We build and sell survey equipment to harbour authorities, fisheries officers and field stations. They want a drone that lands on water, films the bottom and takes off again.

1. Forty a year, built in our own workshop with ordinary machines and outside suppliers where needed.
2. It takes off from calm water and from firm ground, lands on both, and stays upright afloat with its full payload.
3. It carries 2 kg under the belly, on M5 threads.
4. It flies for 20 minutes without payload.
5. It runs on the packs we already stock: 22.2 V, 10 Ah, 66 x 160 x 60 mm, 1.35 kg.
6. Ready to fly, without payload, it weighs no more than 7.5 kg, so that one person can lift it out of the water.
7. It travels standing in a crate of 620 x 620 x 580 mm inside, with the camera on.
8. In a small boat it also has to lie under a bench, no taller than 330 mm. The camera may come off for that.
9. Getting it from crate or boat to flight, and back, takes hands only, no tools.
10. It is sealed to IP67 and used in fresh and sea water, with a rinse afterwards.
11. It carries our action camera in its waterproof case. The case has two 3 mm fingers, 3.2 mm apart, for an M5 screw. The camera looks anywhere from straight ahead to straight down, is under water when the drone floats, and sends a live picture in flight.
12. A person beside it can stop all motors by hand, even if the flight computer hangs, and can cut the battery off completely.
13. Our technicians can reach all electronics with ordinary hand tools.

# The design

**Mass, lift and the loads that follow**

I aim at 6.1 kg without payload. The pieces add up to nearer 6.6 kg, an estimate still to be confirmed on the scales, so I take the loads from that. With 2 kg of payload it is 8.6 kg, or 84 N.

- Hover takes 21 N from each of four rotors.
- A set-down on two floats puts 84 / 2 = 42 N on each.
- If a float drags sideways at 0.4 of that, its foot sees 17 N.

**A large propeller in a small crate**

A 432 mm propeller lifts 15 N at 4,350 rpm and 0.3 N m. Hover at 6.1 kg then takes about 620 W.

Fixed arms that just fill the crate put the motors (310 - 41) x 1.41 = 380 mm from the centre, with 41 mm for a float's cage. A 432 mm disc would then reach in to 164 mm, over the edge of the 213 mm hull, and waste some of its wash there. A disc that clears the hull could be only 334 mm across. Hover power goes with one over the diameter, so flights would be nearly a quarter shorter. The floats would also steady the hull less: (380 / 460)² = 0.7 of what they do 460 mm out.

The arms therefore slide. Pulled out by 125 mm, they put the motors at 460 mm, and the blade tips pass 244 mm from the centre, outside the lens of the hull. A hinged arm would also fold, but its wires would cross an open joint in the water. A sliding tube keeps them inside and needs one round seal.

**What carries it afloat**

If four floats of 70 mm carried everything, each would need 8.6 / 4 = 2.15 litres and be 560 mm long, too tall for the crate; thicker ones would block more of the rotors' wash. So the hull carries most of the weight and the floats steady it. Each float holds about 0.8 litre and serves as a leg. Up to the plane of the arms, the lower hull displaces about 7 litres and the floats 3, against 8.6 needed. That margin is thin: loaded, the water stands only some 10 mm below that plane, at the arm seals.

The floats are blow-moulded HDPE. A split ring of 6061 aluminium grips each neck, and a welded peg steadies its top in the motor mount. There are no springs. The legs are made for a set-down, not a fall.

**An arm that slides, turns and seals**

The low storage place needs the floats out of the way, so each arm also turns about its own axis. A guide screw runs in an L-shaped slot in the sleeve. The pod turns only when pushed in, and once out it stays upright.

The tube is 6061, 19.9 mm outside and 17 mm inside. With the arm out, 42 N acts 201 mm beyond the bush, and an outward drag of 17 N at the foot, 303 mm below, adds to it: 13.6 N m / 362 mm³ = 38 MPa, where 6061-T6 yields at about 240. Carbon would save about 0.1 kg over four arms, but drawn aluminium can be turned to size and hard anodised for bush and seal.

The tube rides on acetal only: a 20.0 mm slit bush in the nose and a collar on its inner end. An O-ring of 2 mm cord in a 1.65 mm gap seals it. A hand lever closes a slit clamp ring. Sleeves sit in milled blocks between two laser-cut plates, 37 mm apart.

**A hull with two ways in**

The hull halves are vacuum-formed from ASA, nominally 2 mm thick. Glass laminate would be stiffer, but each half would be laid up by hand; forming needs one tool per half. Both let radio through, which an aluminium hull would not. Forming asks for draft and open shapes, so the seam lies in the plane of the arms, backed by glued nylon bands.

From above, a hatch of sintered and painted nylon closes with four wing knobs on a sponge gasket, squeezed from 4 to 2.7 mm against stops. From below, a 2 mm plate of 5052 aluminium closes the belly on an O-ring. It carries the speed controllers, so water or the air below cools them, and the payload's four M5 bosses.

**Rotors that fold**

At 6,500 rpm each rotor lifts 34 N. The motor is rated 0.55 N m with a 0.9 N m peak. Loaded hover takes 0.3 x 21 / 15 = 0.42 N m. Full thrust takes 0.66 N m, so it is for short bursts.

The motors are bought potted, with sealed stainless bearings, and drive the propellers directly. At full speed a 14.5 g blade, its centre of mass 86 mm out, pulls with 0.0145 x 0.086 x 681² = 580 N. A 4 mm shoulder screw takes this in double shear between a milled hub and a laser-cut cap: 580 / (2 x 12.6) = 23 MPa. Bending across the 6 mm gap is the harder case: 290 N x 2.85 mm / 6.1 mm³ = 135 MPa, where even soft 316 yields only at about 205. Fatigue still has to go into the new sum for the pivots.

**Camera under the belly**

The camera hangs on a sintered nylon bracket, which slides into a shoe and latches. Its cable ends in a hand-screwed M8 plug. Stops set the two ends of its 90° tilt. Afloat, the lens is about 100 mm under water.

**Power, wires and the stop**

The motors' peaks come to 0.9 / 0.027 = 33 A each, 132 A together. The battery feeds a 150 A anti-spark plug, a 125 A fuse and four 40 A controllers. The fuse rides out short peaks only.

The three phase wires run inside each tube as a retractile coil, which takes up the 125 mm stroke. A sealed plug at the motor lets the pod come off.

A latching button on the hatch holds open logic gates in the four throttle lines. Let out, or with its wire broken, it stops the motors past the processor. With the rotors running, a hand could reach it only between two discs, 219 mm apart, so a latching switch on the pilot's handset shuts the same gates. The control receiver has an output for this switch alone, with its own core to a timer and a flip-flop on the hatch board. The flip-flop starts shut: the button is pressed in with the switch at stop, and the gates open only when the person has stepped back and frees the switch. If the signal fails in flight, the flip-flop keeps its state, and the flight computer is set to land the drone and stop the motors. Pulling the battery plug isolates everything.

The flight board sits on four soft dampers under a steel ring, which keeps most of the rotors' shake from its sensors. The three radio systems have their aerials in the hatch's fin, on the battery tray and under the deck.

**Building it and opening it again**

1. Cement the belly ring into the lower hull and screw the frame to it.
2. Glue on the upper hull with its hatch rim.
3. Bond in the clamps, slide in the finished arms and fit their stops through the hatch opening.
4. Wire the belly plate in the hand and screw it on.
5. Fit the flight board, tray and battery, then camera, hatch and propellers.

The leads to the belly plate have loops, so it comes down with controllers and power board still connected.

**Check against the brief**

Not yet in the model below: the change under 13, and those under 3 and 10, which hold up its release. So does the miss under 4, until the buyer has answered.

1. Forty a year: the processes suit it. The forming tools and float mould are not costed.
2. Water and ground: about 10 litres below the arms' plane against 8.6 needed, and more once the changes under 3 are in, when the floats' size has to be worked out again; stability and take-off to be tested. On firm ground the arm tubes carry a gentle set-down six times over; the shock of a harder one has to be worked out for tubes and float necks.
3. Payload of 2 kg on M5: the threads are met, if the load leaves the camera's place in the middle free; the thrust is not yet. Full thrust is 4 x 34 = 136 N, 1.6 times the loaded weight, which leaves modest reserve in wind. The usual rule is twice the weight, 2 x 84 / 4 = 42 N a rotor; motors, controllers, fuse and blade pivots have to be worked out for that, at some cost in mass, which raises the 42 N in turn.
4. Twenty minutes: missed. At 6.6 kg hover takes about 700 W, so 222 Wh is gone in 19 minutes; with a fifth kept back it flies for 15. Twenty with that reserve allow 0.8 x 222 x 3 = 533 W, or about 5.5 kg, which is out of cheap reach; a larger pack would break 5, weigh about 2.1 kg and bring the drone to over 7.3 kg, with the changes under 3 still to add. Will the buyer accept 15, and rather less once those changes are in?
5. Stock pack: met for size; the tray under the hatch is drawn for 66 x 160 x 60 mm, and its leads get the anti-spark plug. Peaks of 132 A ask 13C of it, and more once the changes under 3 are in; the buyer has to confirm from the label what it can give.
6. Mass: met, at an estimated 6.6 kg of 7.5, which leaves 0.9 kg for the changes under 3.
7. Crate: met, at 556 x 556 x 522 mm over cages and tower, in 620 x 620 x 580.
8. Under the bench: met, at 293 mm of 330, lying on the payload bosses with the camera off and the floats turned aside.
9. Hands only: met. The rotors need a part turn by hand before the arms move.
10. IP67 and sea water: to be tested. The sponge gasket and the wetted arm seals are the weak spots. Cages, arm tubes and belly plate are hard anodised, and stainless screws there are bedded in barrier compound. Motor mounts and arm clamps, which touch the water when loaded, have only a thinner anodised coat and must be hard anodised too.
11. Camera: tilt and depth met, and so is the fit: the case's two 3 mm fingers have 0.2 mm play on each side. The cable needs an M12 port in the case; the buyer has to say whether theirs has one or may be given one. Picture range to be tested.
12. Stop and isolation: met. The handset's switch stops the motors past the processor with no hand near the discs, so whoever goes up to the drone carries the handset. Without its signal the switch can't stop them; nobody then goes near until the rotors stand still. Should the flight computer hang as well, only its watchdog stops them, which has to be proved on the bench. The battery plug, which is reached by opening the hatch, isolates everything.
13. Service: all electronics can be reached through hatch and belly plate, so met; the lamp board, satellite receiver and control aerial are glued in and have to be cut free, until screws or peel-off tape replace the glue.

design.py (build123d, millimetres) builds the pieces and their assembly, and ends with product, the parts list, where each made piece names the folder of its shop programs. Its other words: bodies: what moves as one, the first standing still; joins: how the copies of a body hold; joints: a tree, each at 0 in the pose drawn; after: joints that move first; holds_by: the pair that keeps a setting, or hand, or load; stops: copies that meet at the end of a range; cables: drawn only; order: each copy with the way it comes from, and how far; show: about six seconds of the product at work; comes_out: pulls right out; in_place: wound, tied or threaded where it sits; limbs: a latch, tab or flap that bends as part of its piece; carries: the load of its use; yearly: how many are made in a year; spec: the ratings, loads, sizes and flows of such a product; turn: leaves its place by turning; drives: what moves each axis; tools: tool points with their payload; balances: it walks, flies, swims or balances. Part 1 of 3:

FILE: design.py
"""Amphibious quadcopter of 920 mm span, standing on its floats with the arms pushed in and the blades folded.

The nose points to +y; the warning lamp looks back at the pilot. Arms 1 and 3 turn anticlockwise, 2 and 4 clockwise.
"""

import functools
import math

from build123d import *


# Layout. Heights count from the plane of the arms, stations along an arm from the hull's centre.
AXIS_Z = 303
ARM_ANGLES = (45, 135, 225, 315)
MOTOR_R = 335
ARM_TRAVEL = 125
POD_TURN = 90
PLATE_T, THICK_T = 1.5, 2
M2_5, M3, M4, M5, M6, M3_CLEAR, M4_CLEAR, M6_CLEAR, M12_CLEAR = 2.5, 3, 4, 5, 6, 3.4, 4.5, 6.4, 12.2
GLUE, BOND, PRINT_PLAY = 0.12, 0.2, 0.3  # on each side: a glue line between cut faces, one at a sintered face, and a sintered face's play
LEAD_IN = 0.4

HULL_WALL = 2
HULL_DRAFT = 3
LENS = [(213, 0), (209, 13), (197, 27), (174, 41), (141, 53), (105, 61), (60, 67), (0, 69)]
FAIRING = [(110, 51), (165, 50), (195, 46), (220, 38), (242, 28), (260, 17.2), (268, 11.5)]
NOSE_X = 260
DECK_Z, BELLY_Z = 64, 60
DECK = (182, 216, 13)
PLINTH_H, PLINTH_SPREAD = 21, 30
HATCH_OPENING = (140.5, 182.5, 15)
BELLY_RING, BELLY_RING_T, BELLY_FLANGE, BELLY_SLOPE = (175, 208), 5, (218, 230), 11.5  # the flange is flat, then slopes with the hull
BELLY_SEAL, BELLY_CORD, BELLY_GROOVE = 180, 3, (4, 2.35)  # O-ring 180 x 3, squeezed 22%
BELLY_SCREWS, BELLY_SCREW_R, BELLY_RIB_BORE, BELLY_RIB_H, BELLY_INSERT = 12, 99, 188, 10, (4, 6)
BELLY_SCREW_START = 180 / BELLY_SCREWS  # none stands in the way of the camera's bracket
BELLY_OPENING_D = BELLY_RING[1] + 2 * PRINT_PLAY
SEAM_GAP, BAND_H, BAND_T, BAND_CONE = 0.18, 20, 2.8, (240, 257.5)  # glue line and lap of the seam
RIM, RIM_T, RIM_SKIRT, COAMING_H, COAMING_T = (170, 204, 10), 2.5, 14, 7, 2
RIM_BOSS_D, RIM_BOSS_H, RIM_INSERT = 12, 12, (5, 8)
HORN, KEY, KEY_Z = (12, 12), (5, 16, 10), 4.5  # turned round, the hatch stands 10 proud on the horn and no knob reaches its thread
LINK_AERIAL, LINK_AERIAL_AT, CLIP_X, CLIP_T, CLIP_WALL, CLIP_MOUTH = (8, 163), (-125, 40), 45, 5, 1.6, 7.2  # half a wave at 920 MHz

# Hatch: a half-round hood over the battery, a tower for the satellite receiver and a fin for the control aerial.
HATCH_WALL = 2
FLANGE, FLANGE_T = (178, 212, 10), 3
GASKET_T, GASKET_GAP, GASKET_IN, GASKET_W, STOP_D = 4, 2.7, (146, 188, 17), 7, 9  # soft closed-cell EPDM, 25 kPa at a quarter's squeeze
HATCH_Z = DECK_Z + GASKET_GAP
HOOD_R, HOOD_W, HOOD_EDGE, HOOD_BLEND, TOWER_BLEND = 94, 146, 17, 3.5, 8
TOWER_FOOT, TOWER_FOOT_Y = (31, 38), -62
TOWER_R, TOWER_Y, TOWER_H, TOWER_TILT, TOWER_EDGE = 33, -28, 146, 14, 6
FIN, FIN_Y, FIN_H, FIN_EDGE = (26, 62, 11), 16, 144, 7
WINDOW, WINDOW_T, WINDOW_AT, WINDOW_LEAN, WINDOW_LAP = (28, 26), 1.5, (-91.5, 24), 14, 3
MULLION, MULLION_LAP = 1.4, 1.5
PANE_W = (WINDOW[0] - MULLION) / 2 - PRINT_PLAY
LAMP_SEAT, LAMP_BOARD, LAMP_T = 4, (27, 25), 1
KNOB_GRID, KNOB_STUD = (162, 196), 16
KNOB_ANGLES = (0, 150, 50, 135)
PORT_RISE, PORT_X, PORT_PAD_D, PORT_T = 33, (-42, 46), 23, 3  # vent and arming button
AERIAL_D, AERIAL_L, AERIAL_Y, AERIAL_SOCKET = 5, 62, 36, 18  # half a wave at 2.4 GHz
AIR_AT, AIR_SHAFT, AIR_PORT, MEMBRANE = (12, 110), 9, 5, (10, 0.3)  # the barometer's 2.5 ml of outside air, with a port in each flank of the fin
HATCH_BOARD, HATCH_HOLES, HATCH_BOARD_AT, HATCH_BOSS_D, HATCH_PILOT = (40, 40, 3), 32, (8, 76), 7, (2.3, 8.5)
RECEIVER, RECEIVER_Z = (50, 24, 9), 52
GPS_D, GPS_H = 48, 12

# Frame: two plates, eight blocks and four guide sleeves.
BLOCK_W, BLOCK_H, BLOCK_T, BLOCK_X, BLOCK_PITCH = 37, 37, 8, (44, 116), 29
BLOCK_CORNER, BLOCK_THREAD, BLOCK_NOTCH = 1.5, 7.5, (8.5, 16.3)
FRAME_Z = BLOCK_H / 2
FRAME_HUB_R, FRAME_ARM, FRAME_EYE_D = 88, (244, 40, 4), 48
FRAME_WINDOW_D, FRAME_WINDOW_R, FRAME_SLOT = 36, 56, (78, 58, 14)
LEG_R, SPACER_D, LEG_L, LUG_W, LUG_BLEND, LUG_RECESS = 80, 6, 30, 11, 5, (8, 3)
CLINCH_HOLE = 4.2
SLEEVE_D, SLEEVE_WALL, SLEEVE_X = 29, 1.5, 24
DOWEL_D, DOWEL_L, DOWEL_Z = 2, 6, -19.2  # through the inner block into the sleeve: it keeps the slot, and so the motor, upright
SLEEVE_BORE = SLEEVE_D - 2 * SLEEVE_WALL
GUIDE_X, GUIDE_SLOT, GUIDE_SEAT = 56, 7.2, 11.5  # an M4 head in an L-shaped slot: the pod turns only when pushed in
GUIDE_BUSH = (7, 4.3, 5)  # bedded in tube and plug, it keeps the guide screw from bending
GUIDE_FLOOR, GUIDE_HOLE = GUIDE_SEAT - GUIDE_BUSH[2], GUIDE_BUSH[0] + 0.1

TUBE_SEAT, TUBE_PLAY, TUBE_WALL, TUBE_X = 20, 0.1, 1.5, (30, 309)
TUBE_D, TUBE_BORE = TUBE_SEAT - TUBE_PLAY, TUBE_SEAT - 2 * TUBE_WALL
WAIST_D, WAIST_L, WAIST_RAMP = 19, 9, 15  # the guide hole lies below the seals' reach as the tube goes in
COLLAR_L, COLLAR_PLAY = 36, 0.3
PLUG_L, PLUG_BORE, PLUG_DROP, PLUG_FLARE = 18, 7, 3.2, 0.6
BUNG_X, BUNG_T, BUNG_SQUEEZE = 292, 8, 0.6  # inboard of the locating screw's hole
MOTOR_SOCKET, MOTOR_NOSE = (13, 24), (10, 14)
PHASE_D, COIL_R, COIL_PITCH, COIL_TURNS, COIL_LEAD = 2.4, 7.2, 7.5, 6.25, 22  # the retractile lead in the tube
CLAMP_SPIGOT, CLAMP_FLANGE_D, CLAMP_FLANGE_T = 18, 32, 4
CLAMP_D, CLAMP_L, CLAMP_CUT, CLAMP_SLIT, CLAMP_BLEND = 28, 15, 1.5, 2, 3.5
CLAMP_BORE, CLAMP_LAND, CLAMP_HINGE = 20.1, 20.6, 6  # slack, the ring and the land behind it stand clear of the tube, which rides on acetal only
CLAMP_LUG, LEVER_AT, LEVER_L, LEVER_ANGLES = (21.5, -11, 9), (10.25, 16.5), 30, (130, 130, 140, 105)
BARREL_D, BARREL_L, BARREL_Z = 6, 9, -6.5  # the lever's nut, which pushes out when it is worn
SEAL_BORE, SEAL_CORD, SEAL_ROOM, WIPER_T = 23.2, 2, 2.7, 1
BUSH_L, BUSH_FLANGE, BUSH_SLIT = 17, (25.4, 1.5), 3
BARB_D, BARB_AT, BARB_GROOVE = 24, (2, 2.6, 4.2), (24.1, 1.8, 3)  # the bush's barb: step, crest, foot; its groove: across, from, wide

MOUNT_D, MOUNT_X, MOUNT_BLEND = 25, (-59, -23), 4.5
SOCKET_FLOOR = -25
MOUNT_LUG, MOUNT_SLIT, PINCH_X, PINCH_Z, CLOCK_X = (12, -20.5), 2.5, (-53, -37), -16.5, -31
CUP_D, CUP_BORE, CUP_Z, CUP_ROOF, WIRE_BORE = 38, 32, -10, 4, 14
MOTOR_PCD = 25
LEAD_X, LEAD_HOLE = 11, 8
CAGE_D, POST_R, POST_D, POST_THREAD = 82, 37.5, 6.5, 9
SPIDER_T, SPIDER_RIM, SPIDER_SPOKE, SPIDER_PAD, SPIDER_BLEND = 3, 5, 10, 9, 2
RING_T, RING_BORE, RING_Z, SPACER_L = 2, 63.4, -68, 13
RING_SPLIT = 0.4  # the lower ring is in halves, which are laid into the float's neck
SPIDER_Z = MOUNT_D / 2
POST_Z = RING_Z + 2 * RING_T + SPACER_L
POST_L = SPIDER_Z - POST_Z
SEAT_T, SEAT_SPAN, SEAT_ARM, SEAT_BLEND, SEAT_EYE = 9, 42, 8, 3.5, 6
FLOAT_WALL = 1.5
FLOAT_BODY = [(0, -AXIS_Z), (5, -301.5), (9.5, -296), (16.5, -282), (26.5, -247), (33, -200), (35, -145), (34.7, -100), (34, RING_Z)]
FLOAT_NECK_R, FLOAT_BARB, FLOAT_DOME_Z, FLOAT_TOP = 31.5, 1, -49, -23
SPOUT_D, SPOUT_Z, PEG_SPIGOT, PEG_HEAD, PEG_DRAIN = 14, -19, 6, (31.6, 3.5), (4, 11.5)

# Motor and folding propeller.
MOTOR_Z = SPIDER_Z + SPIDER_T + SEAT_T
MOTOR_D, MOTOR_H, MOTOR_BASE_D, MOTOR_BASE_T = 52, 38, 45, 5
STATOR_D, STATOR_H, STATOR_SLOTS, POLES = 42, 16, 24, 22
SHAFT_D, PILOT_D, BEARING_D, BEARING_W, BEARING_Z, STEM_D = 5, 4, 13, 4, (1.5, 27), 17
HUB_Z = MOTOR_Z + MOTOR_H
BELL_HOLES, BELL_HOLE_D, BELL_HOLE_R = 4, 2.5, 21
HUB_W, HUB_T, HUB_GAP, HUB_BOSS_W, HUB_SCREWS, PIVOT_R, PIVOT_D = 15, 6, 6, 7, 15, 22, 4
PIVOT_SEAT, PIVOT_PLAY = 2, 0.03  # the shoulder stands in hub and cap, which take the blade's 580 N in double shear
WASHER_T, ROOT_W, ROOT_T, ROOT_L, ROOT_RIB = 0.8, 14, 4.6, 11, (36, 9, 1)
PROP_D = 432
BLADE_L, BLADE_CONING, TIP_R = PROP_D / 2 - PIVOT_R, 3.5, 6
# Blade sections: station from the pivot, leading edge, trailing edge, pitch angle, thickness.
BLADE = [(8, 6.6, -6.6, 0, 4.2), (14, 8, -9.5, 2, 4.2), (22, 12, -17, 12, 4), (33, 16, -24, 18, 3.7), (48, 15.5, -23, 18, 3.3),
         (75, 13, -18.5, 15.5, 2.7), (120, 10, -13, 11.5, 1.9), (165, 7.7, -9, 8.5, 1.2), (BLADE_L, 6.5, -7, 7.5, 0.9)]
HANDS = (1, -1, 1, -1)
# For each rotor, from the line to the hull's centre: the hub, the inner blade, the outer blade. Flexed blades lie side by side
FOLDS = [(52, -14, -4), (-56, 3, -6.5), (58, -11.5, -1.5), (-63, 1.5, -8.5)]

# Belly and electrics.
PORT_R, M8_HOLE = 62, 10.2  # the camera's socket, the drain and the video transmitter
PAYLOAD_GRID, PAYLOAD_BOSS, PAYLOAD_THREAD, DRAIN_BOSS = 112, (8, 12), 8, (14, 6)  # the stowed hull stands on the payload's four bosses
STUD_FLANGE, STUD_HOLE, WASHER = (4.5, 1), 5, (7, 3.2, 0.5)  # ISO 13918 PT studs, which need no hole through the belly
ESC, ESC_X, ESC_LUGS = (48, 26, 11), 61, 35
POWER_BOARD, POWER_HOLES, POWER_SPACER, BOARD_T = (68, 68, 6), 56, 10, 1.6
POWER_LIFT = STUD_FLANGE[1] + POWER_SPACER
POWER_PAD_R, POWER_PAD_PITCH, SIGNAL_PAD_R, FEED_PADS, VIDEO_PLUG_R = 27, 12, 30, [(19.5, -9.5), (9.5, -19.5)], 30
FEED_HOLE, BRANCH_HOLE, PLUG_PITCH = 4.4, 3, 1.25  # JST GH plugs
HATCH_PLUG_Y, LAMP_PADS = 8, (0, -5)
HATCH_PLUGS = {"hull": (-12, 0), "satellite": (0, 13), "receiver": (12, -5), "lamp": (12, 6), "button": (0, -13)}  # on the hatch board
FLIGHT_BOARD, FLIGHT_HOLES, FLIGHT_SPACER = (56, 56, 4), 45, 4
# Board and steel carrier, 67 g on four hollow balls of 0.6 N/mm, swing at 30 Hz: a fifth of the rotors' 72 Hz gets through, a twentieth of the blades' 145.
CARRIER, DAMPER_R, DAMPER_D, DAMPER_H, DAMPER_NECK, DAMPER_LIP = (76, 46), 31, 11, 7, 6, (8, 1.2)
VIDEO, LINK, RADIO_Y, RADIO_LUGS = (24, 36, 10), (50, 30, 12), -62, 58
VIDEO_AERIAL, VIDEO_AERIAL_AT, VIDEO_STEM = (8, 26), (-54, -36), (4, 58)  # half a wave at 5.7 GHz, on a stem that lifts it over the battery
HATCH_SOCKET_AT, HATCH_SOCKET, HATCH_PLUG = (-54, 0), (14, 1.5, 15), (12, 34)
DECK_TOP = FRAME_Z + PLATE_T
TRAY_POSTS, TRAY_LIFT, TRAY, TRAY_LIP, TRAY_BEND_R = (80, 124), 22, (132, 136, 6), (58, 14), 1.5
TRAY_Z = DECK_TOP + TRAY_LIFT
BATTERY, PAD_T, END_PAD, PAD_SQUEEZE = (66, 160, 60), 2, (56, 10), 0.2
BATTERY_Z = TRAY_Z + PLATE_T + PAD_T
STRAP_W, STRAP_T, STRAP_Y = 20, 1.5, 38
SOCKET, SOCKET_H, SOCKET_TAIL, SOCKET_AT, SOCKET_LUGS, SOCKET_PINS = (14, 28), 14, 10, (54, -38), 40, 13  # QS8 panel socket
BATTERY_PLUG_H, FEED_D = 20, 6.3  # 8 AWG
FUSE, FUSE_AT, FUSE_LUGS, FUSE_STUDS = (24, 56, 20), (53, 23), 64, 30  # holder of a MIDI fuse, with two M5 studs

# Camera, on the 3 mm fingers and M5 screw of action-camera mounts.
FOOT, FOOT_PLAY, CAMERA_SLIDE = (28, 40, 4.5), 0.2, 60  # the bracket slides into a shoe
SHOE_W, SHOE_WALL, SHOE_LIP, SHOE_STUDS = 58, 3, 4, (46, 28)
LATCH, LATCH_ROOT, LATCH_CATCH, LATCH_RAMP, LATCH_PRESS = (12, 25, 1.6), -9, 1.2, 5, 6.5  # 5 N on its tab frees it
CAMERA_PLUG, CAMERA_PLUG_THREAD, CASE_BOSS = (10, 32), 6.5, (18, 4)
FINGER_T, FINGER_GAP, FINGER_R, TILT_DROP, TILT_RANGE = 3, 3.2, 7.5, 42, 90
CASE, CASE_WALL, CASE_DROP, CAMERA = (70, 32, 56), 2.5, 11, (59, 22, 41)
UNDERSIDE_Z = -BELLY_Z - THICK_T
TILT_Z = UNDERSIDE_Z - TILT_DROP

BASE = (Align.CENTER, Align.CENTER, Align.MIN)
HANG = (Align.CENTER, Align.CENTER, Align.MAX)
ALONG_X = (0, 90, 0)


def inward(points, inset, tangents=None):
    """Points of the curve that runs inset to the left of the spline through points."""
    curve = Edge.make_spline([Vector(*p) for p in points], tangents and [Vector(*t) for t in tangents], scale=False)
    steps = [(k / 30) ** 1.5 for k in range(31)]
    return [tuple(curve @ t + (curve % t).rotate(Axis.Z, 90) * inset)[:2] for t in steps]


# ---------------------------------------------------------------- hull, with the arms along X and Y


@functools.cache
def hull_form(inset):
    """The upper half of the lens and its fairings, inset under the skin."""
    lean = math.radians(HULL_DRAFT)
    ways = [(-math.sin(lean), math.cos(lean)), (-1, 0)]
    lens = inward(LENS, inset, ways)
    lens[0] = (lens[0][0] + lens[0][1] * math.tan(lean), 0)
    lens[-1] = (0, lens[-1][1])
    bullet = inward(FAIRING, -inset)
    with BuildPart() as fairing:
        with BuildSketch():
            with BuildLine():
                Spline(bullet)
                Polyline(bullet[-1], (bullet[-1][0] + bullet[-1][1] / 2, 0), (bullet[0][0], 0), bullet[0])
            make_face()
        revolve(axis=Axis.X, revolution_arc=180)
    with BuildPart() as form:
        with BuildSketch(Plane.XZ):
            with BuildLine():
                Spline(lens, tangents=ways, tangent_scalars=(1, 1))
                Polyline(lens[-1], (0, 0), lens[0])
            make_face()
        revolve()
        with PolarLocations(0, 4):
            add(fairing.part)
    return form.part


@functools.cache
def upper_form(inset):
    slope = math.atan2(PLINTH_H, PLINTH_SPREAD)
    top = -inset * math.tan(slope / 2)
    with BuildPart() as form:
        for z, grow in ((DECK_Z - inset - PLINTH_H, top + PLINTH_SPREAD), (DECK_Z - inset, top)):
            with BuildSketch(Plane.XY.offset(z)):
                RectangleRounded(DECK[0] + 2 * grow, DECK[1] + 2 * grow, DECK[2] + grow, rotation=-45)
        loft(ruled=True)
        add(hull_form(inset))
        split(bisect_by=Plane.XY.offset(DECK_Z - inset), keep=Keep.BOTTOM)
    return form.part


@functools.cache
def lower_form(inset):
    with BuildPart() as form:
        add(hull_form(inset))
        split(bisect_by=Plane.XY.offset(BELLY_Z - inset), keep=Keep.BOTTOM)
    return form.part


def trim_box():
    """The shells end a glue line short of each other and of the arm clamps."""
    with BuildPart() as box:
        with BuildSketch(Plane.XY.offset(SEAM_GAP / 2)):
            Rectangle(2 * (NOSE_X - GLUE), 2 * (NOSE_X - GLUE))
        extrude(amount=2 * DECK_Z)
    return box.part


def make_upper_hull():
    with BuildPart() as shell:
        add(upper_form(0))
        add(upper_form(HULL_WALL), mode=Mode.SUBTRACT)
        add(trim_box(), mode=Mode.INTERSECT)
        with BuildSketch(Plane.XY.offset(DECK_Z).rotated((0, 0, -45))):
            RectangleRounded(*HATCH_OPENING)
            with GridLocations(*KNOB_GRID, 2, 2):
                Circle(M4_CLEAR / 2)
        extrude(amount=2 * HULL_WALL, both=True, mode=Mode.SUBTRACT)
    return shell.part


def make_lower_hull():
    """Lies belly up, as on its tool."""
    with BuildPart() as shell:
        add(lower_form(0))
        add(lower_form(HULL_WALL), mode=Mode.SUBTRACT)
        add(trim_box(), mode=Mode.INTERSECT)
        Cylinder(BELLY_OPENING_D / 2, 4 * BELLY_Z, mode=Mode.SUBTRACT)
    return shell.part


def make_seam_band():
    """A quarter of the lap behind the seam, with the cone that beds a sleeve in its fairing."""
    reach, joint = 2 * NOSE_X, 1
    with BuildPart() as room:
        add(hull_form(HULL_WALL + BOND + BAND_T))
        split(bisect_by=Plane.YZ.offset(BAND_CONE[0]), keep=Keep.BOTTOM)
    with BuildPart() as band:
        with BuildSketch():
            Polygon((joint, 0), (BAND_CONE[1], joint - BAND_CONE[1]), (BAND_CONE[1], BAND_CONE[1] - joint), align=None)
        extrude(amount=BAND_H / 2)
        with Locations((BAND_CONE[0], 0, 0)):
            Box(BAND_CONE[1] - BAND_CONE[0], LENS[0][0], DECK_Z, align=(Align.MIN, Align.CENTER, Align.MIN))
        add(hull_form(HULL_WALL + BOND), mode=Mode.INTERSECT)
        add(room.part, mode=Mode.SUBTRACT)
        mirror(about=Plane.XY)
        Cylinder(SLEEVE_D / 2 + BOND, 2 * reach, rotation=ALONG_X, mode=Mode.SUBTRACT)
    return band.part


def belly_opening(d):
    """A bore of that size, less the four lugs that carry the frame's legs."""
    with BuildSketch() as opening:
        Circle(d / 2)
        with PolarLocations(BELLY_SCREW_R, 4):
            SlotCenterToCenter(2 * (BELLY_SCREW_R - LEG_R), LUG_W, mode=Mode.SUBTRACT)
        fillet([v for v in opening.vertices() if abs(Vector(v).length - d / 2) < 0.01], LUG_BLEND)
    return opening.sketch


def make_belly_ring():
    """Cemented into the belly, and lying as the lower hull does. The heat plate's screws go into blind inserts outside the O-ring."""
    outside, (flat, edge) = BELLY_RING[1] / 2, (d / 2 for d in BELLY_FLANGE)
    lap, back, rib = BELLY_Z - HULL_WALL - GLUE, BELLY_Z - BELLY_RING_T, BELLY_Z - BELLY_RIB_H
    with BuildPart() as belly:
        with BuildSketch(Plane.XZ):
            Polygon((0, rib), (outside, rib), (outside, back), (edge, back), (edge, lap - (edge - flat) * math.tan(math.radians(BELLY_SLOPE))),
                    (flat, lap), (outside, lap), (outside, BELLY_Z), (0, BELLY_Z), align=None)
        revolve()
        extrude(Plane.XY.offset(back) * belly_opening(BELLY_RING[0]), amount=BELLY_RING_T, mode=Mode.SUBTRACT)
        extrude(Plane.XY.offset(rib) * belly_opening(BELLY_RIB_BORE), amount=back - rib, mode=Mode.SUBTRACT)
        with BuildSketch(Plane.XY.offset(BELLY_Z)):
            Circle(BELLY_SEAL / 2 + BELLY_GROOVE[0])
            Circle(BELLY_SEAL / 2, mode=Mode.SUBTRACT)
        extrude(amount=-BELLY_GROOVE[1], mode=Mode.SUBTRACT)
        with Locations((0, 0, BELLY_Z)):
            with PolarLocations(BELLY_SCREW_R, BELLY_SCREWS, BELLY_SCREW_START):
                Cylinder(BELLY_INSERT[0] / 2, BELLY_INSERT[1] + 1.5, align=HANG, mode=Mode.SUBTRACT)
            with PolarLocations(LEG_R, 4):
                CounterBoreHole(M3_CLEAR / 2, LUG_RECESS[0] / 2, LUG_RECESS[1])
    return belly.part


def make_hatch_rim():
    """Glued under the deck. Its coaming keeps spray out, its skirt keeps the deck flat under the gasket, and two clips hold the data link's aerial."""
    wide, long, corner = (v - 2 * PRINT_PLAY - 0.2 for v in HATCH_OPENING)
    y, z, clip = LINK_AERIAL_AT[0], LINK_AERIAL_AT[1] - DECK_Z + HULL_WALL, LINK_AERIAL[0] / 2 + CLIP_WALL
    with BuildPart() as rim:
        with BuildSketch():
            RectangleRounded(*RIM)
        extrude(amount=-RIM_SKIRT)
        with BuildSketch(Plane.XY.offset(-RIM_T)):
            RectangleRounded(RIM[0] - 2 * COAMING_T, RIM[1] - 2 * COAMING_T, RIM[2] - COAMING_T)
        extrude(amount=-RIM_SKIRT, mode=Mode.SUBTRACT)
        with GridLocations(*KNOB_GRID, 2, 2):
            Cylinder(RIM_BOSS_D / 2, RIM_BOSS_H, align=HANG)
        with BuildSketch():
            RectangleRounded(wide, long, corner + 0.5)
        extrude(amount=COAMING_H)
        chamfer(rim.edges().group_by(Axis.Z)[-1], 0.8)
        with BuildSketch(Plane.YZ.offset(wide / 2)):
            RectangleRounded(HORN[0], COAMING_H + HORN[1], 3, align=(Align.CENTER, Align.MIN))
        extrude(amount=-COAMING_T)
        with BuildSketch():
            RectangleRounded(wide - 2 * COAMING_T, long - 2 * COAMING_T, corner - COAMING_T)
        extrude(amount=2 * COAMING_H, both=True, mode=Mode.SUBTRACT)
        with GridLocations(*KNOB_GRID, 2, 2):
            Cylinder(RIM_INSERT[0] / 2, RIM_INSERT[1] + 2, align=HANG, mode=Mode.SUBTRACT)
        with BuildSketch(Plane.YZ.offset(-CLIP_X), Plane.YZ.offset(CLIP_X)):
            Polygon((1 - RIM[1] / 2, -2 * RIM_T), (y - 2, z + 2 * clip), (y - 2, z), (y + 2, z + clip), (1 - RIM[1] / 2, -RIM_SKIRT), align=None)
            with Locations((y, z)):
                Circle(clip)
                Circle(LINK_AERIAL[0] / 2, mode=Mode.SUBTRACT)
                Rectangle(2 * clip, CLIP_MOUTH, align=(Align.MIN, Align.CENTER), mode=Mode.SUBTRACT)
        extrude(amount=CLIP_T / 2, both=True)
    return rim.part


def make_hatch_gasket():
    with BuildPart() as gasket:
        with BuildSketch():
            RectangleRounded(GASKET_IN[0] + 2 * GASKET_W, GASKET_IN[1] + 2 * GASKET_W, GASKET_IN[2] + GASKET_W)
            RectangleRounded(*GASKET_IN, mode=Mode.SUBTRACT)
        extrude(amount=GASKET_T)
    return gasket.part


# ---------------------------------------------------------------- hatch

TOWER_TOP = Location((0, TOWER_Y, TOWER_H), (TOWER_TILT, 0, 0))
WINDOW_FACE = Location((0, *WINDOW_AT), (90 - WINDOW_LEAN, 0, 0))
PANES = [WINDOW_FACE * Pos(side * (WINDOW[0] - PANE_W) / 2, 0, -WINDOW_T) for side in (-1, 1)]
BOARD_FACE = Location((0, *HATCH_BOARD_AT))
BOARD_BOSSES = [BOARD_FACE * place for place in GridLocations(HATCH_HOLES, HATCH_HOLES, 2, 2)]
PORTS = [Rot(PORT_RISE - 90, 0, 0) * Pos(x, 0, HOOD_R + 0.5) for x in PORT_X]


def hatch_form(inset):
    with BuildPart() as hood:
        Cylinder(HOOD_R - inset, HOOD_W - 2 * inset, rotation=ALONG_X)
        fillet(hood.edges().filter_by(GeomType.CIRCLE), HOOD_EDGE - inset)
        split(bisect_by=Plane.XY)
    with BuildPart() as tower:
        with BuildSketch(Plane.XY.offset(FLANGE_T * (inset > 0))):
            with Locations((0, TOWER_FOOT_Y)):
                Ellipse(TOWER_FOOT[0] - inset, TOWER_FOOT[1] - inset)
        with BuildSketch(Plane(TOWER_TOP).offset(-inset)):
            Circle(TOWER_R - inset)
        loft()
        fillet(tower.faces().filter_by(GeomType.PLANE).sort_by(Axis.Z)[-1].edges(), TOWER_EDGE - inset)
    with BuildPart() as fin:
        with BuildSketch(Plane.XY.offset(HOOD_R / 2)):
            with Locations((0, FIN_Y)):
                RectangleRounded(FIN[0] - 2 * inset, FIN[1] - 2 * inset, FIN[2] - inset)
        extrude(amount=FIN_H - inset - HOOD_R / 2)
        fillet(fin.edges().group_by(Axis.Z)[-1], FIN_EDGE - inset)
    with BuildPart() as form:
        add([hood.part, tower.part, fin.part])
        if not inset:
            fillet([edge for edge in form.edges() if edge.is_interior], TOWER_BLEND)
    return form.part


def make_hatch():
    shaft = AIR_AT[1] + AIR_PORT - HATCH_BOARD_AT[1]
    with BuildPart() as room:
        add(hatch_form(HATCH_WALL))
        with Locations(WINDOW_FACE):  # the wall is thick round the window
            Box(WINDOW[0] + 6, WINDOW[1] + 6, 2 * LAMP_SEAT, mode=Mode.SUBTRACT)
        with Locations((0, AERIAL_Y, FIN_H)):
            Cylinder(AERIAL_D / 2 + HATCH_WALL, AERIAL_SOCKET + HATCH_WALL, align=HANG, mode=Mode.SUBTRACT)
        with Locations((0, AERIAL_Y, FIN_H - HATCH_WALL - 1)):
            Cylinder(AERIAL_D / 2 + PRINT_PLAY, 2 * AERIAL_SOCKET, align=HANG)
        with Locations((HATCH_WALL - HOOD_W / 2, 0, KEY_Z)):
            Box(*KEY, align=(Align.MIN, Align.CENTER, Align.MIN), mode=Mode.SUBTRACT)
        with Locations(*BOARD_BOSSES):
            Cylinder(HATCH_BOSS_D / 2, HOOD_R - HATCH_BOARD_AT[1], align=BASE, mode=Mode.SUBTRACT)
        with Locations((0, AIR_AT[0], HATCH_BOARD_AT[1])):  # the barometer's shaft, which the hatch board closes
            Cylinder(AIR_SHAFT / 2 + HATCH_WALL, shaft + HATCH_WALL, align=BASE, mode=Mode.SUBTRACT)
        with Locations((0, *AIR_AT)):
            Cylinder(AIR_PORT / 2 + HATCH_WALL, FIN[0], rotation=ALONG_X, mode=Mode.SUBTRACT)
    with BuildPart() as hatch:
        with BuildSketch():
            RectangleRounded(*FLANGE)
        extrude(amount=FLANGE_T)
        fillet(hatch.edges().group_by(Axis.Z)[-1], FLANGE_T / 2)
        add(hatch_form(0))
        fillet([edge for edge in hatch.edges().filter_by_position(Axis.Z, FLANGE_T - 0.1, FLANGE_T + 0.1) if edge.is_interior], HOOD_BLEND)
        add(room.part, mode=Mode.SUBTRACT)
        with BuildSketch():
            RectangleRounded(HOOD_W - 2 * HATCH_WALL + 0.4, 2 * (HOOD_R - HATCH_WALL) + 0.4, HOOD_EDGE - HATCH_WALL)
        extrude(amount=FLANGE_T - 1, mode=Mode.SUBTRACT)
        with GridLocations(*KNOB_GRID, 2, 2):  # stops that limit the gasket's squeeze
            Cylinder(STOP_D / 2, GASKET_GAP, align=HANG)
            Cylinder(M4_CLEAR / 2 + PRINT_PLAY, 4 * FLANGE_T, mode=Mode.SUBTRACT)
        with Locations(*PANES):
            Box(PANE_W + 2 * PRINT_PLAY, WINDOW[1] + 2 * PRINT_PLAY, 10, align=BASE, mode=Mode.SUBTRACT)
        with BuildSketch(Plane(WINDOW_FACE)):
            Rectangle(WINDOW[0] - 2 * WINDOW_LAP, WINDOW[1] - 2 * WINDOW_LAP)
            Rectangle(MULLION + 2 * MULLION_LAP, WINDOW[1], mode=Mode.SUBTRACT)
        extrude(amount=-2 * LAMP_SEAT, mode=Mode.SUBTRACT)
        with Locations(WINDOW_FACE * Pos(0, 0, 1 - LAMP_SEAT)):  # room for the lamp board's solder joints
            Box(WINDOW[0] - 2 * WINDOW_LAP, WINDOW[1] - 2 * WINDOW_LAP, LAMP_SEAT, align=HANG, mode=Mode.SUBTRACT)
        with Locations(*BOARD_BOSSES):
            Cylinder(HATCH_PILOT[0] / 2, HATCH_PILOT[1], align=BASE, mode=Mode.SUBTRACT)
        with Locations((0, AIR_AT[0], HATCH_BOARD_AT[1])):
            Cylinder(AIR_SHAFT / 2, shaft, align=BASE, mode=Mode.SUBTRACT)
        with Locations((0, *AIR_AT)):
            Cylinder(AIR_PORT / 2, 2 * FIN[0], rotation=ALONG_X, mode=Mode.SUBTRACT)
        with Locations(*PORTS):
            Cylinder(PORT_PAD_D / 2, PORT_T, align=HANG)
        with Locations(*[p * Pos(0, 0, -PORT_T) for p in PORTS]):
            Cylinder(PORT_PAD_D / 2 - 0.5, PORT_T, align=HANG, mode=Mode.SUBTRACT)
            Cylinder(M12_CLEAR / 2 + GLUE, 4 * PORT_T, mode=Mode.SUBTRACT)
    return hatch.part


def make_window():
    with BuildPart() as window:
        with BuildSketch():
            RectangleRounded(PANE_W, WINDOW[1], 1)
        extrude(amount=WINDOW_T)
    return window.part


# ---------------------------------------------------------------- frame, with the arms along X and Y

BLOCK_HOLES = [(x, side * BLOCK_PITCH / 2) for x in BLOCK_X for side in (-1, 1)]
CLINCH_AT = [(sx * TRAY_POSTS[0] / 2, sy * TRAY_POSTS[1] / 2) for sx in (-1, 1) for sy in (-1, 1)] + [(sx * RADIO_LUGS / 2, RADIO_Y) for sx in (-1, 1)]


def frame_outline():
    with BuildSketch() as outline:
        Circle(FRAME_HUB_R)
        RectangleRounded(*FRAME_ARM)
        RectangleRounded(*FRAME_ARM, rotation=90)
        fillet([v for v in outline.vertices() if abs(Vector(v).length - FRAME_HUB_R) < 0.01], 5)
        Circle(FRAME_EYE_D / 2, mode=Mode.SUBTRACT)
        with PolarLocations(FRAME_WINDOW_R, 4, 45):
            Circle(FRAME_WINDOW_D / 2, mode=Mode.SUBTRACT)
        with PolarLocations(FRAME_SLOT[0], 4):
            SlotOverall(*FRAME_SLOT[1:], mode=Mode.SUBTRACT)
        with PolarLocations(0, 4):
            with Locations(*BLOCK_HOLES):
                Circle(M3_CLEAR / 2, mode=Mode.SUBTRACT)
    return outline.sketch


def make_lower_plate():
    with BuildPart() as plate:
        with BuildSketch():
            add(frame_outline())
            with PolarLocations(LEG_R, 4, 45):
                Circle(M3_CLEAR / 2, mode=Mode.SUBTRACT)
            with PolarLocations(BLOCK_X[0], 4):
                Circle(DOWEL_D / 2 + 0.5, mode=Mode.SUBTRACT)
        extrude(amount=PLATE_T)
    return plate.part


def upper_outline():
    with BuildSketch() as outline:
        add(frame_outline())
        with PolarLocations(DAMPER_R, 4, 45):
            Circle(DAMPER_NECK / 2, mode=Mode.SUBTRACT)
    return outline.sketch


def make_upper_plate():
    with BuildPart() as plate:
        with BuildSketch():
            add(upper_outline())
            with Locations(*[Vector(*p).rotate(Axis.Z, -45) for p in CLINCH_AT]):
                Circle(CLINCH_HOLE / 2, mode=Mode.SUBTRACT)
        extrude(amount=PLATE_T)
    return plate.part


def block_opening():
    """The seat of the sleeve, and the notch that lets the guide screw by."""
    with BuildSketch() as opening:
        Circle(SLEEVE_D / 2 + GLUE)
        RectangleRounded(*BLOCK_NOTCH, 2.2, align=(Align.CENTER, Align.MIN))
    return opening.sketch


def make_sleeve_block():
    """The sleeve runs along Z; Y points up."""
    with BuildPart() as block:
        with BuildSketch():
            RectangleRounded(BLOCK_W, BLOCK_H, BLOCK_CORNER)
            add(block_opening(), mode=Mode.SUBTRACT)
        extrude(amount=BLOCK_T / 2, both=True)
        with Locations(*[Location((x * BLOCK_PITCH / 2, y * BLOCK_H / 2, 0), (90 * y, 0, 0)) for x in (-1, 1) for y in (-1, 1)]):
            Cylinder(M3 / 2, BLOCK_THREAD, align=BASE, mode=Mode.SUBTRACT)
        Cylinder(DOWEL_D / 2, BLOCK_H, rotation=(90, 0, 0), align=BASE, mode=Mode.SUBTRACT)
    return block.part


def make_guide_sleeve():
    start = GUIDE_X - SLEEVE_X
    with BuildPart() as sleeve:
        with BuildSketch(Plane.YZ):
            Circle(SLEEVE_D / 2)
            Circle(SLEEVE_BORE / 2, mode=Mode.SUBTRACT)
        extrude(amount=NOSE_X - SLEEVE_X)
        chamfer(sleeve.edges().filter_by(GeomType.CIRCLE), LEAD_IN)
        with Locations((BLOCK_X[0] - SLEEVE_X, 0, 0)):
            Cylinder(DOWEL_D / 2, SLEEVE_D, align=HANG, mode=Mode.SUBTRACT)
        with BuildSketch(Plane.XY.offset(-GUIDE_SLOT / 2)):
            SlotCenterPoint((start + ARM_TRAVEL / 2, 0), (start, 0), GUIDE_SLOT)
            with Locations((start, 0)):
                Rectangle(GUIDE_SLOT, SLEEVE_D, align=(Align.CENTER, Align.MAX))
        extrude(amount=SLEEVE_D, mode=Mode.SUBTRACT)
    return sleeve.part


# ---------------------------------------------------------------- arm joint


def clamp_outline():
    reach, low, high = CLAMP_LUG
    with BuildSketch() as outline:
        Circle(CLAMP_D / 2)
        with Locations((0, low)):
            RectangleRounded(reach, high - low, 1, align=Align.MIN)
        fillet([v for v in outline.vertices() if v.X > 1 and v.Y and abs(Vector(v).length - CLAMP_D / 2) < 0.01], CLAMP_BLEND)
    return outline.sketch


SEAL_X = -CLAMP_SPIGOT + BUSH_L + SEAL_ROOM + WIPER_T


def make_arm_clamp():
    """Bonded into the sleeve by its spigot, which holds bush, O-ring and wiper; the lever draws the slit ring shut."""
    with BuildPart() as clamp:
        with BuildSketch(Plane.YZ):
            Circle(SLEEVE_BORE / 2 - GLUE)
        extrude(amount=-CLAMP_SPIGOT)
        with BuildSketch(Plane.YZ):
            Circle(CLAMP_FLANGE_D / 2)
        extrude(amount=CLAMP_FLANGE_T)
        extrude(Plane.YZ.offset(CLAMP_FLANGE_T) * clamp_outline(), amount=CLAMP_L - CLAMP_FLANGE_T)
        Cylinder(CLAMP_BORE / 2, 4 * CLAMP_SPIGOT, rotation=ALONG_X, mode=Mode.SUBTRACT)
        with BuildSketch(Plane.YZ.offset(SEAL_X)):
            Circle(SEAL_BORE / 2)
        extrude(amount=-2 * CLAMP_SPIGOT, mode=Mode.SUBTRACT)
        with BuildSketch(Plane.YZ):
            Circle(CLAMP_LAND / 2)
        extrude(amount=CLAMP_FLANGE_T + CLAMP_CUT, mode=Mode.SUBTRACT)
        chamfer(clamp.edges().group_by(Axis.X)[0], LEAD_IN)
        with BuildSketch(Plane.YZ.offset(BARB_GROOVE[1] - CLAMP_SPIGOT)):
            Circle(BARB_GROOVE[0] / 2)
        extrude(amount=BARB_GROOVE[2], mode=Mode.SUBTRACT)
        chamfer(clamp.faces().sort_by(Axis.X)[-1].inner_wires()[0].edges(), LEAD_IN)
        with Locations((CLAMP_FLANGE_T, -CLAMP_HINGE, 0)):
            Box(CLAMP_CUT, 2 * CLAMP_D, 2 * CLAMP_D, align=(Align.MIN, Align.MIN, Align.CENTER), mode=Mode.SUBTRACT)
        with Locations((CLAMP_FLANGE_T, 0, 0)):
            Box(CLAMP_L, CLAMP_D, CLAMP_SLIT, align=(Align.MIN, Align.MIN, Align.CENTER), mode=Mode.SUBTRACT)
        with Locations(LEVER_AT):
            Cylinder(M4_CLEAR / 2, CLAMP_D, mode=Mode.SUBTRACT)
        with Locations((*LEVER_AT, BARREL_Z)):
            Cylinder(BARREL_D / 2, CLAMP_L - CLAMP_FLANGE_T, rotation=ALONG_X, mode=Mode.SUBTRACT)
    return clamp.part


def make_slide_bush():
    """Slit, so that fingers can pinch it in. Its barb keeps it, and the seals behind it, in the clamp."""
    seat, (step, crest, foot) = SEAL_BORE / 2, BARB_AT
    with BuildPart() as bush:
        with BuildSketch(Plane.XZ):
            Polygon((0, 0), (seat, 0), (seat, step), (BARB_D / 2, step), (BARB_D / 2, crest), (seat, foot), (seat, BUSH_L), (0, BUSH_L), align=None)
        revolve()
        Cylinder(BUSH_FLANGE[0] / 2, BUSH_FLANGE[1], align=HANG)
        Cylinder(TUBE_SEAT / 2, 4 * BUSH_L, mode=Mode.SUBTRACT)
        chamfer(bush.edges().group_by(Axis.Z)[-1], LEAD_IN)
        Box(BUSH_SLIT, SEAL_BORE, 4 * BUSH_L, align=(Align.CENTER, Align.MIN, Align.CENTER), mode=Mode.SUBTRACT)
    return bush.part


def make_wiper():
    with BuildPart() as wiper:
        with BuildSketch():
            Circle(SEAL_BORE / 2)
            Circle(TUBE_D / 2 - 0.2, mode=Mode.SUBTRACT)
        extrude(amount=WIPER_T)
    return wiper.part


TUBE_HOLES = ((GUIDE_X, GUIDE_HOLE), (MOTOR_R + CLOCK_X, M2_5 + 0.1))
WAIST_RUN = (TUBE_D - WAIST_D) / 2 / math.tan(math.radians(WAIST_RAMP))
WAIST = [(GUIDE_X - TUBE_X[0] + x, d) for x, d in ((-WAIST_L / 2 - WAIST_RUN, TUBE_D), (-WAIST_L / 2, WAIST_D), (WAIST_L / 2, WAIST_D), (WAIST_L / 2 + WAIST_RUN, TUBE_D))]


def make_arm_tube():
    with BuildPart() as tube:
        with BuildSketch(Plane.YZ):
            Circle(TUBE_D / 2)
            Circle(TUBE_BORE / 2, mode=Mode.SUBTRACT)
        extrude(amount=TUBE_X[1] - TUBE_X[0])
        chamfer(tube.edges().filter_by(GeomType.CIRCLE), LEAD_IN)
        with BuildSketch():
            Polygon(*[(x, d / 2) for x, d in WAIST], align=None)
        revolve(axis=Axis.X, mode=Mode.SUBTRACT)
        for x, d in TUBE_HOLES:
            with Locations((x - TUBE_X[0], 0, 0)):
                Cylinder(d / 2, TUBE_D, align=BASE, mode=Mode.SUBTRACT)
    return tube.part


def make_stop_collar():
    """The arm's second bush: it travels in the sleeve. It runs along Z from the tube's end, with the guide screw on -X."""
    with BuildPart() as collar:
        Cylinder((SLEEVE_BORE - COLLAR_PLAY) / 2, COLLAR_L, align=BASE)
        Cylinder(TUBE_SEAT / 2, COLLAR_L, align=BASE, mode=Mode.SUBTRACT)
        chamfer(collar.edges().filter_by(GeomType.CIRCLE), 2 * LEAD_IN)
        with Locations(Location((0, 0, GUIDE_X - TUBE_X[0]), (0, -90, 0))):
            Cylinder(GUIDE_HOLE / 2, TUBE_D, align=BASE, mode=Mode.SUBTRACT)
    return collar.part


def make_tube_plug():
    """Takes the guide screw, below which the motor's lead slides. A guide bush pins it to the tube's hole while its glue sets."""
    with BuildPart() as plug:
        Cylinder(TUBE_BORE / 2 - GLUE, PLUG_L)
        chamfer(plug.edges().group_by(Axis.Z)[-1], LEAD_IN)
        with Locations((PLUG_DROP, 0)):
            Cylinder(PLUG_BORE / 2, PLUG_L, mode=Mode.SUBTRACT)
        chamfer(plug.edges().filter_by(GeomType.CIRCLE).group_by(SortBy.RADIUS)[0], PLUG_FLARE)
        with Locations(Location((PLUG_DROP, 0, 0), (0, -90, 0))):
            Cylinder(M4 / 2, TUBE_D, align=BASE, mode=Mode.SUBTRACT)
        with Locations(Location((-GUIDE_FLOOR, 0, 0), (0, -90, 0))):
            Cylinder(GUIDE_HOLE / 2, TUBE_D, align=BASE, mode=Mode.SUBTRACT)
    return plug.part


def make_wire_bung():
    """Squeezed by a quarter between the tube and the motor's socket."""
    with BuildPart() as bung:
        with BuildSketch():
            Circle((TUBE_BORE + BUNG_SQUEEZE) / 2)
            Circle((MOTOR_SOCKET[0] - BUNG_SQUEEZE) / 2, mode=Mode.SUBTRACT)
        extrude(amount=BUNG_T)
    return bung.part


def keyed_nose():
    with BuildSketch() as nose:
        Circle(MOTOR_NOSE[0] / 2)
        with Locations((MOTOR_NOSE[0] / 2, 0)):
            Rectangle(2, MOTOR_NOSE[0], mode=Mode.SUBTRACT)
    return nose.sketch


def make_motor_socket():
    """Moulded on the retractile lead; its collar lies on the bung."""
    with BuildPart() as socket:
        with Locations((0, 0, BUNG_T)):
            Cylinder(MOTOR_SOCKET[0] / 2, MOTOR_SOCKET[1], align=HANG)
        chamfer(socket.edges().group_by(Axis.Z)[0], 2 * LEAD_IN)
        Cylinder(TUBE_BORE / 2 - 0.75, 2, align=BASE)
        extrude(Plane.XY.offset(BUNG_T) * keyed_nose(), amount=-MOTOR_NOSE[1], mode=Mode.SUBTRACT)
    return socket.part


def make_motor_plug():
    """Put on the motor's leads at the mouth of the mount. Its flange lies between the tube's end and the floor of the mount's socket."""
    with BuildPart() as plug:
        Cylinder(WIRE_BORE / 2 - 0.1, -SOCKET_FLOOR - CUP_BORE / 2, align=BASE)
        chamfer(plug.edges().group_by(Axis.Z)[-1], LEAD_IN)
        Cylinder(TUBE_D / 2 - 0.25, 0.8, align=HANG)
        extrude(keyed_nose(), amount=-MOTOR_NOSE[1] - 1)
    return plug.part


# ---------------------------------------------------------------- pod


def socket_outline():
    with BuildSketch() as outline:
        Circle(MOUNT_D / 2)
        RectangleRounded(MOUNT_LUG[0], -MOUNT_LUG[1], 1, align=(Align.CENTER, Align.MAX))
        fillet([v for v in outline.vertices() if v.Y < -1 and abs(Vector(v).length - MOUNT_D / 2) < 0.01], MOUNT_BLEND)
    return outline.sketch


def head_outline(start):
    with BuildSketch() as outline:
        Circle(CUP_D / 2)
        Rectangle(-start, MOUNT_D, align=(Align.MAX, Align.CENTER))
        fillet([v for v in outline.vertices() if v.X < 0 and abs(Vector(v).length - CUP_D / 2) < 0.01], MOUNT_BLEND)
    return outline.sketch


def make_motor_mount():
    with BuildPart() as mount:
        extrude(Plane.YZ.offset(MOUNT_X[0]) * socket_outline(), amount=MOUNT_X[1] - MOUNT_X[0])
        extrude(Plane.XY.offset(CUP_Z) * head_outline(MOUNT_X[1]), amount=SPIDER_Z - CUP_Z)
        with Locations((0, 0, SPIDER_Z - CUP_ROOF)):
            Cylinder(CUP_BORE / 2, CUP_D, align=HANG, mode=Mode.SUBTRACT)
        with BuildSketch(Plane.YZ.offset(SOCKET_FLOOR)):
            Circle(TUBE_SEAT / 2)
        extrude(amount=MOUNT_X[0], mode=Mode.SUBTRACT)
        with BuildSketch(Plane.YZ):
            Circle(WIRE_BORE / 2)
        extrude(amount=MOUNT_X[0], mode=Mode.SUBTRACT)
        chamfer(mount.faces().sort_by(Axis.X)[0].inner_wires()[0].edges(), LEAD_IN)
        with BuildSketch(Plane.XY.offset(-WIRE_BORE / 2)):
            SlotCenterPoint((MOUNT_X[0], 0), (MOUNT_X[1] - 2 * MOUNT_SLIT, 0), MOUNT_SLIT)
        extrude(amount=-MOUNT_D, mode=Mode.SUBTRACT)
        with Locations(*[Location((x, 0, PINCH_Z), (90, 0, 0)) for x in PINCH_X]):
            Cylinder(M3_CLEAR / 2, MOUNT_D, align=BASE, mode=Mode.SUBTRACT)
            Cylinder(M3 / 2, MOUNT_D, align=HANG, mode=Mode.SUBTRACT)
        with Locations((CLOCK_X, 0, 0)):
            Cylinder(M2_5 / 2, MOUNT_D, align=BASE, mode=Mode.SUBTRACT)
        with PolarLocations(MOTOR_PCD / 2, 4, 45):
            Cylinder(M3_CLEAR / 2, MOUNT_D, align=BASE, mode=Mode.SUBTRACT)
        with Locations((LEAD_X, 0, 0)):
            Cylinder(LEAD_HOLE / 2, MOUNT_D, align=BASE, mode=Mode.SUBTRACT)
    return mount.part


def cable_bush(outside, bore, long, flange, thick):
    with BuildPart() as bush:
        Cylinder(outside / 2, long, align=BASE)
        chamfer(bush.edges().group_by(Axis.Z)[-1], LEAD_IN)
        Cylinder(flange / 2, thick, align=HANG)
        Cylinder(bore / 2, 4 * long, mode=Mode.SUBTRACT)
    return bush.part


def make_lead_bush():
    return cable_bush(LEAD_HOLE - 0.1, 6.4, CUP_ROOF + SPIDER_T, 9.6, 1)


def make_sleeve_grommet():
    """Split, and closed on the lead by the sleeve: it anchors the coil's straight tail."""
    return cable_bush(SLEEVE_BORE + 0.6, 5.6, 5, SLEEVE_D, 2)


def make_cage_spider():
    with BuildSketch() as windows:
        Circle(CAGE_D / 2 - SPIDER_RIM)
        Circle(CUP_D / 2, mode=Mode.SUBTRACT)
        Rectangle(CAGE_D, SPIDER_SPOKE, rotation=45, mode=Mode.SUBTRACT)
        Rectangle(CAGE_D, SPIDER_SPOKE, rotation=-45, mode=Mode.SUBTRACT)
        fillet(windows.vertices(), 2 * SPIDER_BLEND)
    with BuildPart() as spider:
        with BuildSketch():
            Circle(CAGE_D / 2)
            with PolarLocations(POST_R, 4, 45):
                Circle(SPIDER_PAD / 2)
                Circle(M3_CLEAR / 2, mode=Mode.SUBTRACT)
            add(windows.sketch, mode=Mode.SUBTRACT)
            with PolarLocations(MOTOR_PCD / 2, 4, 45):
                Circle(M3_CLEAR / 2, mode=Mode.SUBTRACT)
            with Locations((LEAD_X, 0)):
                Circle(LEAD_HOLE / 2, mode=Mode.SUBTRACT)
        extrude(amount=SPIDER_T)
    return spider.part


def make_cage_ring():
    with BuildPart() as ring:
        with BuildSketch():
            Circle(CAGE_D / 2)
            Circle(RING_BORE / 2, mode=Mode.SUBTRACT)
            with PolarLocations(POST_R, 4, 45):
                Circle(M3_CLEAR / 2, mode=Mode.SUBTRACT)
        extrude(amount=RING_T)
    return ring.part


def make_half_ring():
    with BuildPart() as half:
        add(make_cage_ring())
        split(bisect_by=Plane.YZ.offset(RING_SPLIT / 2))
    return half.part


def make_cage_post():
    with BuildPart() as post:
        Cylinder(POST_D / 2, POST_L, align=BASE)
        chamfer(post.edges().filter_by(GeomType.CIRCLE), LEAD_IN)
        with Locations((0, 0, 0), (0, 0, POST_L)):
            Cylinder(M3 / 2, 2 * POST_THREAD, mode=Mode.SUBTRACT)
    return post.part


def make_ring_spacer():
    with BuildPart() as spacer:
        Cylinder(POST_D / 2, SPACER_L, align=BASE)
        chamfer(spacer.edges().group_by(Axis.Z)[-1], LEAD_IN)
        Cylinder(M3_CLEAR / 2, 2 * SPACER_L, mode=Mode.SUBTRACT)
    return spacer.part


def seat_outline():
    with BuildSketch() as outline:
        SlotOverall(SEAT_SPAN, SEAT_ARM, rotation=45)
        SlotOverall(SEAT_SPAN, SEAT_ARM, rotation=-45)
        fillet([v for v in outline.vertices() if Vector(v).length < SEAT_ARM], SEAT_BLEND)
    return outline.sketch

def make_motor_seat():
    """Lifts the motor off the spider, so that air gets in and water runs out."""
    with BuildPart() as seat:
        extrude(seat_outline(), amount=SEAT_T)
        Cylinder(SEAT_EYE / 2, 2 * SEAT_T, mode=Mode.SUBTRACT)
        with PolarLocations(MOTOR_PCD / 2, 4, 45):
            Cylinder(M3_CLEAR / 2, 2 * SEAT_T, mode=Mode.SUBTRACT)
    return seat.part


def float_form(inset, spout_z):
    """Below the lower ring a shoulder takes the weight; above it a barb keeps the float in the cage."""
    body = inward(FLOAT_BODY, inset, [(1, 0), (0, 1)])
    neck, spout, barb_z = FLOAT_NECK_R - inset, SPOUT_D / 2 - inset, RING_Z + RING_T + 0.3
    body[0], body[-1] = (0, body[0][1]), (body[-1][0], RING_Z - 1.2 * FLOAT_WALL - inset / 4)
    if inset:
        shoulder = [(neck + 0.6, RING_Z - inset + 0.3), (neck, RING_Z), (neck, barb_z + 0.5), (neck + FLOAT_BARB, barb_z + 2)]
    else:
        shoulder = [(body[-1][0] - 0.4, RING_Z - 0.4), (body[-1][0] - 1, RING_Z), (neck, RING_Z), (neck, barb_z), (neck + FLOAT_BARB, barb_z + 0.4)]
    with BuildPart() as form:
        with BuildSketch(Plane.XZ) as section:
            with BuildLine():
                Spline(body, tangents=[(1, 0), (0, 1)], tangent_scalars=(1, 1))
                Polyline(body[-1], *shoulder, (neck + FLOAT_BARB, barb_z + 3), (neck, barb_z + 8), (neck, FLOAT_DOME_Z))
                TangentArc((neck, FLOAT_DOME_Z), (spout, FLOAT_TOP - inset), tangent=(0, 1))
                Polyline((spout, FLOAT_TOP - inset), (spout, spout_z), (0, spout_z), body[0])
            make_face()
            fillet(section.vertices().sort_by_distance((spout, FLOAT_TOP - inset))[0], 1.5 + inset)
        revolve()
    return form.part


def make_float():
    with BuildPart() as shell:
        add(float_form(0, SPOUT_Z))
        add(float_form(FLOAT_WALL, SPOUT_Z + 1), mode=Mode.SUBTRACT)
    return shell.part


def make_float_peg():
    """Welded into the float's spout, which it seals. Its head sits in the mount's cup and takes side knocks off the float's neck."""
    head_z = CUP_Z - SPOUT_Z
    with BuildPart() as peg:
        Cylinder(SPOUT_D / 2 - FLOAT_WALL, PEG_SPIGOT, align=HANG)
        Cylinder(SPOUT_D / 2, head_z, align=BASE)
        with Locations((0, 0, head_z)):
            Cylinder(PEG_HEAD[0] / 2, PEG_HEAD[1], align=BASE)
        chamfer(peg.edges().group_by(Axis.Z)[0] + peg.edges().group_by(Axis.Z)[-1], 2 * LEAD_IN)
        with PolarLocations(PEG_DRAIN[1], 2):
            Cylinder(PEG_DRAIN[0] / 2, 4 * head_z, mode=Mode.SUBTRACT)
    return peg.part


# ---------------------------------------------------------------- motor and propeller


def make_motor_base():
    with BuildPart() as base:
        Cylinder(MOTOR_BASE_D / 2, MOTOR_BASE_T, align=BASE)
        with PolarLocations(MOTOR_BASE_D / 2, 16):  # cooling fins
            Box(5, 3.5, 2 * MOTOR_BASE_T - 3, mode=Mode.SUBTRACT)
        Cylinder(STEM_D / 2, BEARING_Z[1] + BEARING_W, align=BASE)
        with PolarLocations(LEAD_X + 1.5, 4):  # way of the leads, and drains
            Cylinder(LEAD_HOLE / 2 - 0.2, 2 * MOTOR_BASE_T, mode=Mode.SUBTRACT)
        with Locations((LEAD_X, 0)):
            Cylinder(LEAD_HOLE / 2 - 0.5, 2 * MOTOR_BASE_T + 4, mode=Mode.SUBTRACT)
        with PolarLocations(MOTOR_PCD / 2, 4, 45):
            Cylinder(M3 / 2, 2 * MOTOR_BASE_T, mode=Mode.SUBTRACT)
        Cylinder(BEARING_D / 2 - 1, 2 * MOTOR_H, mode=Mode.SUBTRACT)
        Cylinder(BEARING_D / 2, 2 * (BEARING_Z[0] + BEARING_W), mode=Mode.SUBTRACT)
        with Locations((0, 0, BEARING_Z[1])):
            Cylinder(BEARING_D / 2, MOTOR_H, align=BASE, mode=Mode.SUBTRACT)
    return base.part


def make_motor_stator():
    with BuildPart() as stator:
        with Locations((0, 0, MOTOR_H / 2)):
            Cylinder(STATOR_D / 2, STATOR_H)
            Cylinder(STATOR_D / 2 - 1.5, STATOR_H + 8)  # potted coils
            Cylinder(STEM_D / 2, MOTOR_H, mode=Mode.SUBTRACT)
            with PolarLocations(STATOR_D / 2, STATOR_SLOTS):
                Box(12, 1, MOTOR_H, mode=Mode.SUBTRACT)
    return stator.part


def make_motor_bearing():
    """Sealed stainless ball bearing 695."""
    with BuildPart() as bearing:
        Cylinder(BEARING_D / 2, BEARING_W, align=BASE)
        Cylinder(SHAFT_D / 2 + 0.02, 2 * BEARING_W, mode=Mode.SUBTRACT)
    return bearing.part


def make_motor_shaft():
    """Its pilot centres hub and cap, and ends just above them."""
    end = MOTOR_H + HUB_T + HUB_GAP + THICK_T + 1
    with BuildPart() as shaft:
        with BuildSketch(Plane.XZ):
            Polygon((0, 0.6), (4, 0.6), (4, BEARING_Z[0] - 0.1), (SHAFT_D / 2, BEARING_Z[0] - 0.1),  # circlip and shim
                    (SHAFT_D / 2, MOTOR_H - 0.5), (PILOT_D / 2 - 0.01, MOTOR_H - 0.5), (PILOT_D / 2 - 0.01, end), (0, end), align=None)
        revolve()
        fillet(shaft.edges().group_by(Axis.Z)[-1], 1)
    return shaft.part


BELL_HUB_Z = BEARING_Z[1] + BEARING_W + 0.5


def make_motor_bell():
    rim, top, yoke, hub = MOTOR_BASE_T + 0.5, MOTOR_H - 0.6, STATOR_D / 2 + 2.3, BELL_HUB_Z
    with BuildPart() as bell:
        with BuildSketch(Plane.XZ):
            Polygon((SHAFT_D / 2, hub - 0.5), (3.5, hub - 0.5), (3.5, hub), (12, hub), (13, top - 2.5), (yoke, top - 2.5), (yoke, rim),
                    (MOTOR_D / 2, rim), (MOTOR_D / 2, rim + 4), (MOTOR_D / 2 - 0.4, rim + 4.5), (MOTOR_D / 2, rim + 5),
                    (MOTOR_D / 2, top - 1.2), (MOTOR_D / 2 - 1.2, top), (14, top), (13, MOTOR_H), (SHAFT_D / 2, MOTOR_H), align=None)
        revolve()
        with Locations((0, 0, MOTOR_H / 2)):
            with PolarLocations(STATOR_D / 2 + 0.3, POLES):  # magnets
                Box(2.4, 4.8, STATOR_H, align=(Align.MIN, Align.CENTER, Align.CENTER))
        with Locations((0, 0, MOTOR_H)):
            with PolarLocations(HUB_SCREWS / 2, 2):
                Cylinder(M3 / 2, MOTOR_H - hub, align=HANG, mode=Mode.SUBTRACT)
            with PolarLocations(BELL_HOLE_R, BELL_HOLES, 45):
                Cylinder(BELL_HOLE_D / 2, MOTOR_H - hub, align=HANG, mode=Mode.SUBTRACT)
    return bell.part


def hub_outline():
    with BuildSketch() as outline:
        SlotCenterToCenter(2 * PIVOT_R, HUB_W)
    return outline.sketch


def make_propeller_hub():
    """Two screws beside the pilot carry the torque either way round. The boss carries the cap and stops the blades as they fold."""
    with BuildPart() as hub:
        extrude(hub_outline(), amount=HUB_T)
        with BuildSketch(Plane.XY.offset(HUB_T)):
            SlotCenterToCenter(HUB_SCREWS, HUB_BOSS_W)
        extrude(amount=HUB_GAP)
        for radius, count, d in ((0, 1, PILOT_D), (HUB_SCREWS / 2, 2, M3_CLEAR), (PIVOT_R, 2, M3)):
            with PolarLocations(radius, count):
                Cylinder(d / 2, HUB_T + HUB_GAP, align=BASE, mode=Mode.SUBTRACT)
        with Locations((-PIVOT_R, 0, HUB_T), (PIVOT_R, 0, HUB_T)):
            Cylinder(PIVOT_D / 2, PIVOT_SEAT, align=HANG, mode=Mode.SUBTRACT)
    return hub.part


def make_hub_cap():
    with BuildPart() as cap:
        extrude(hub_outline(), amount=THICK_T)
        for radius, count, d in ((0, 1, PILOT_D), (HUB_SCREWS / 2, 2, M3_CLEAR), (PIVOT_R, 2, PIVOT_D)):
            with PolarLocations(radius, count):
                Cylinder(d / 2, 2 * THICK_T, mode=Mode.SUBTRACT)
    return cap.part
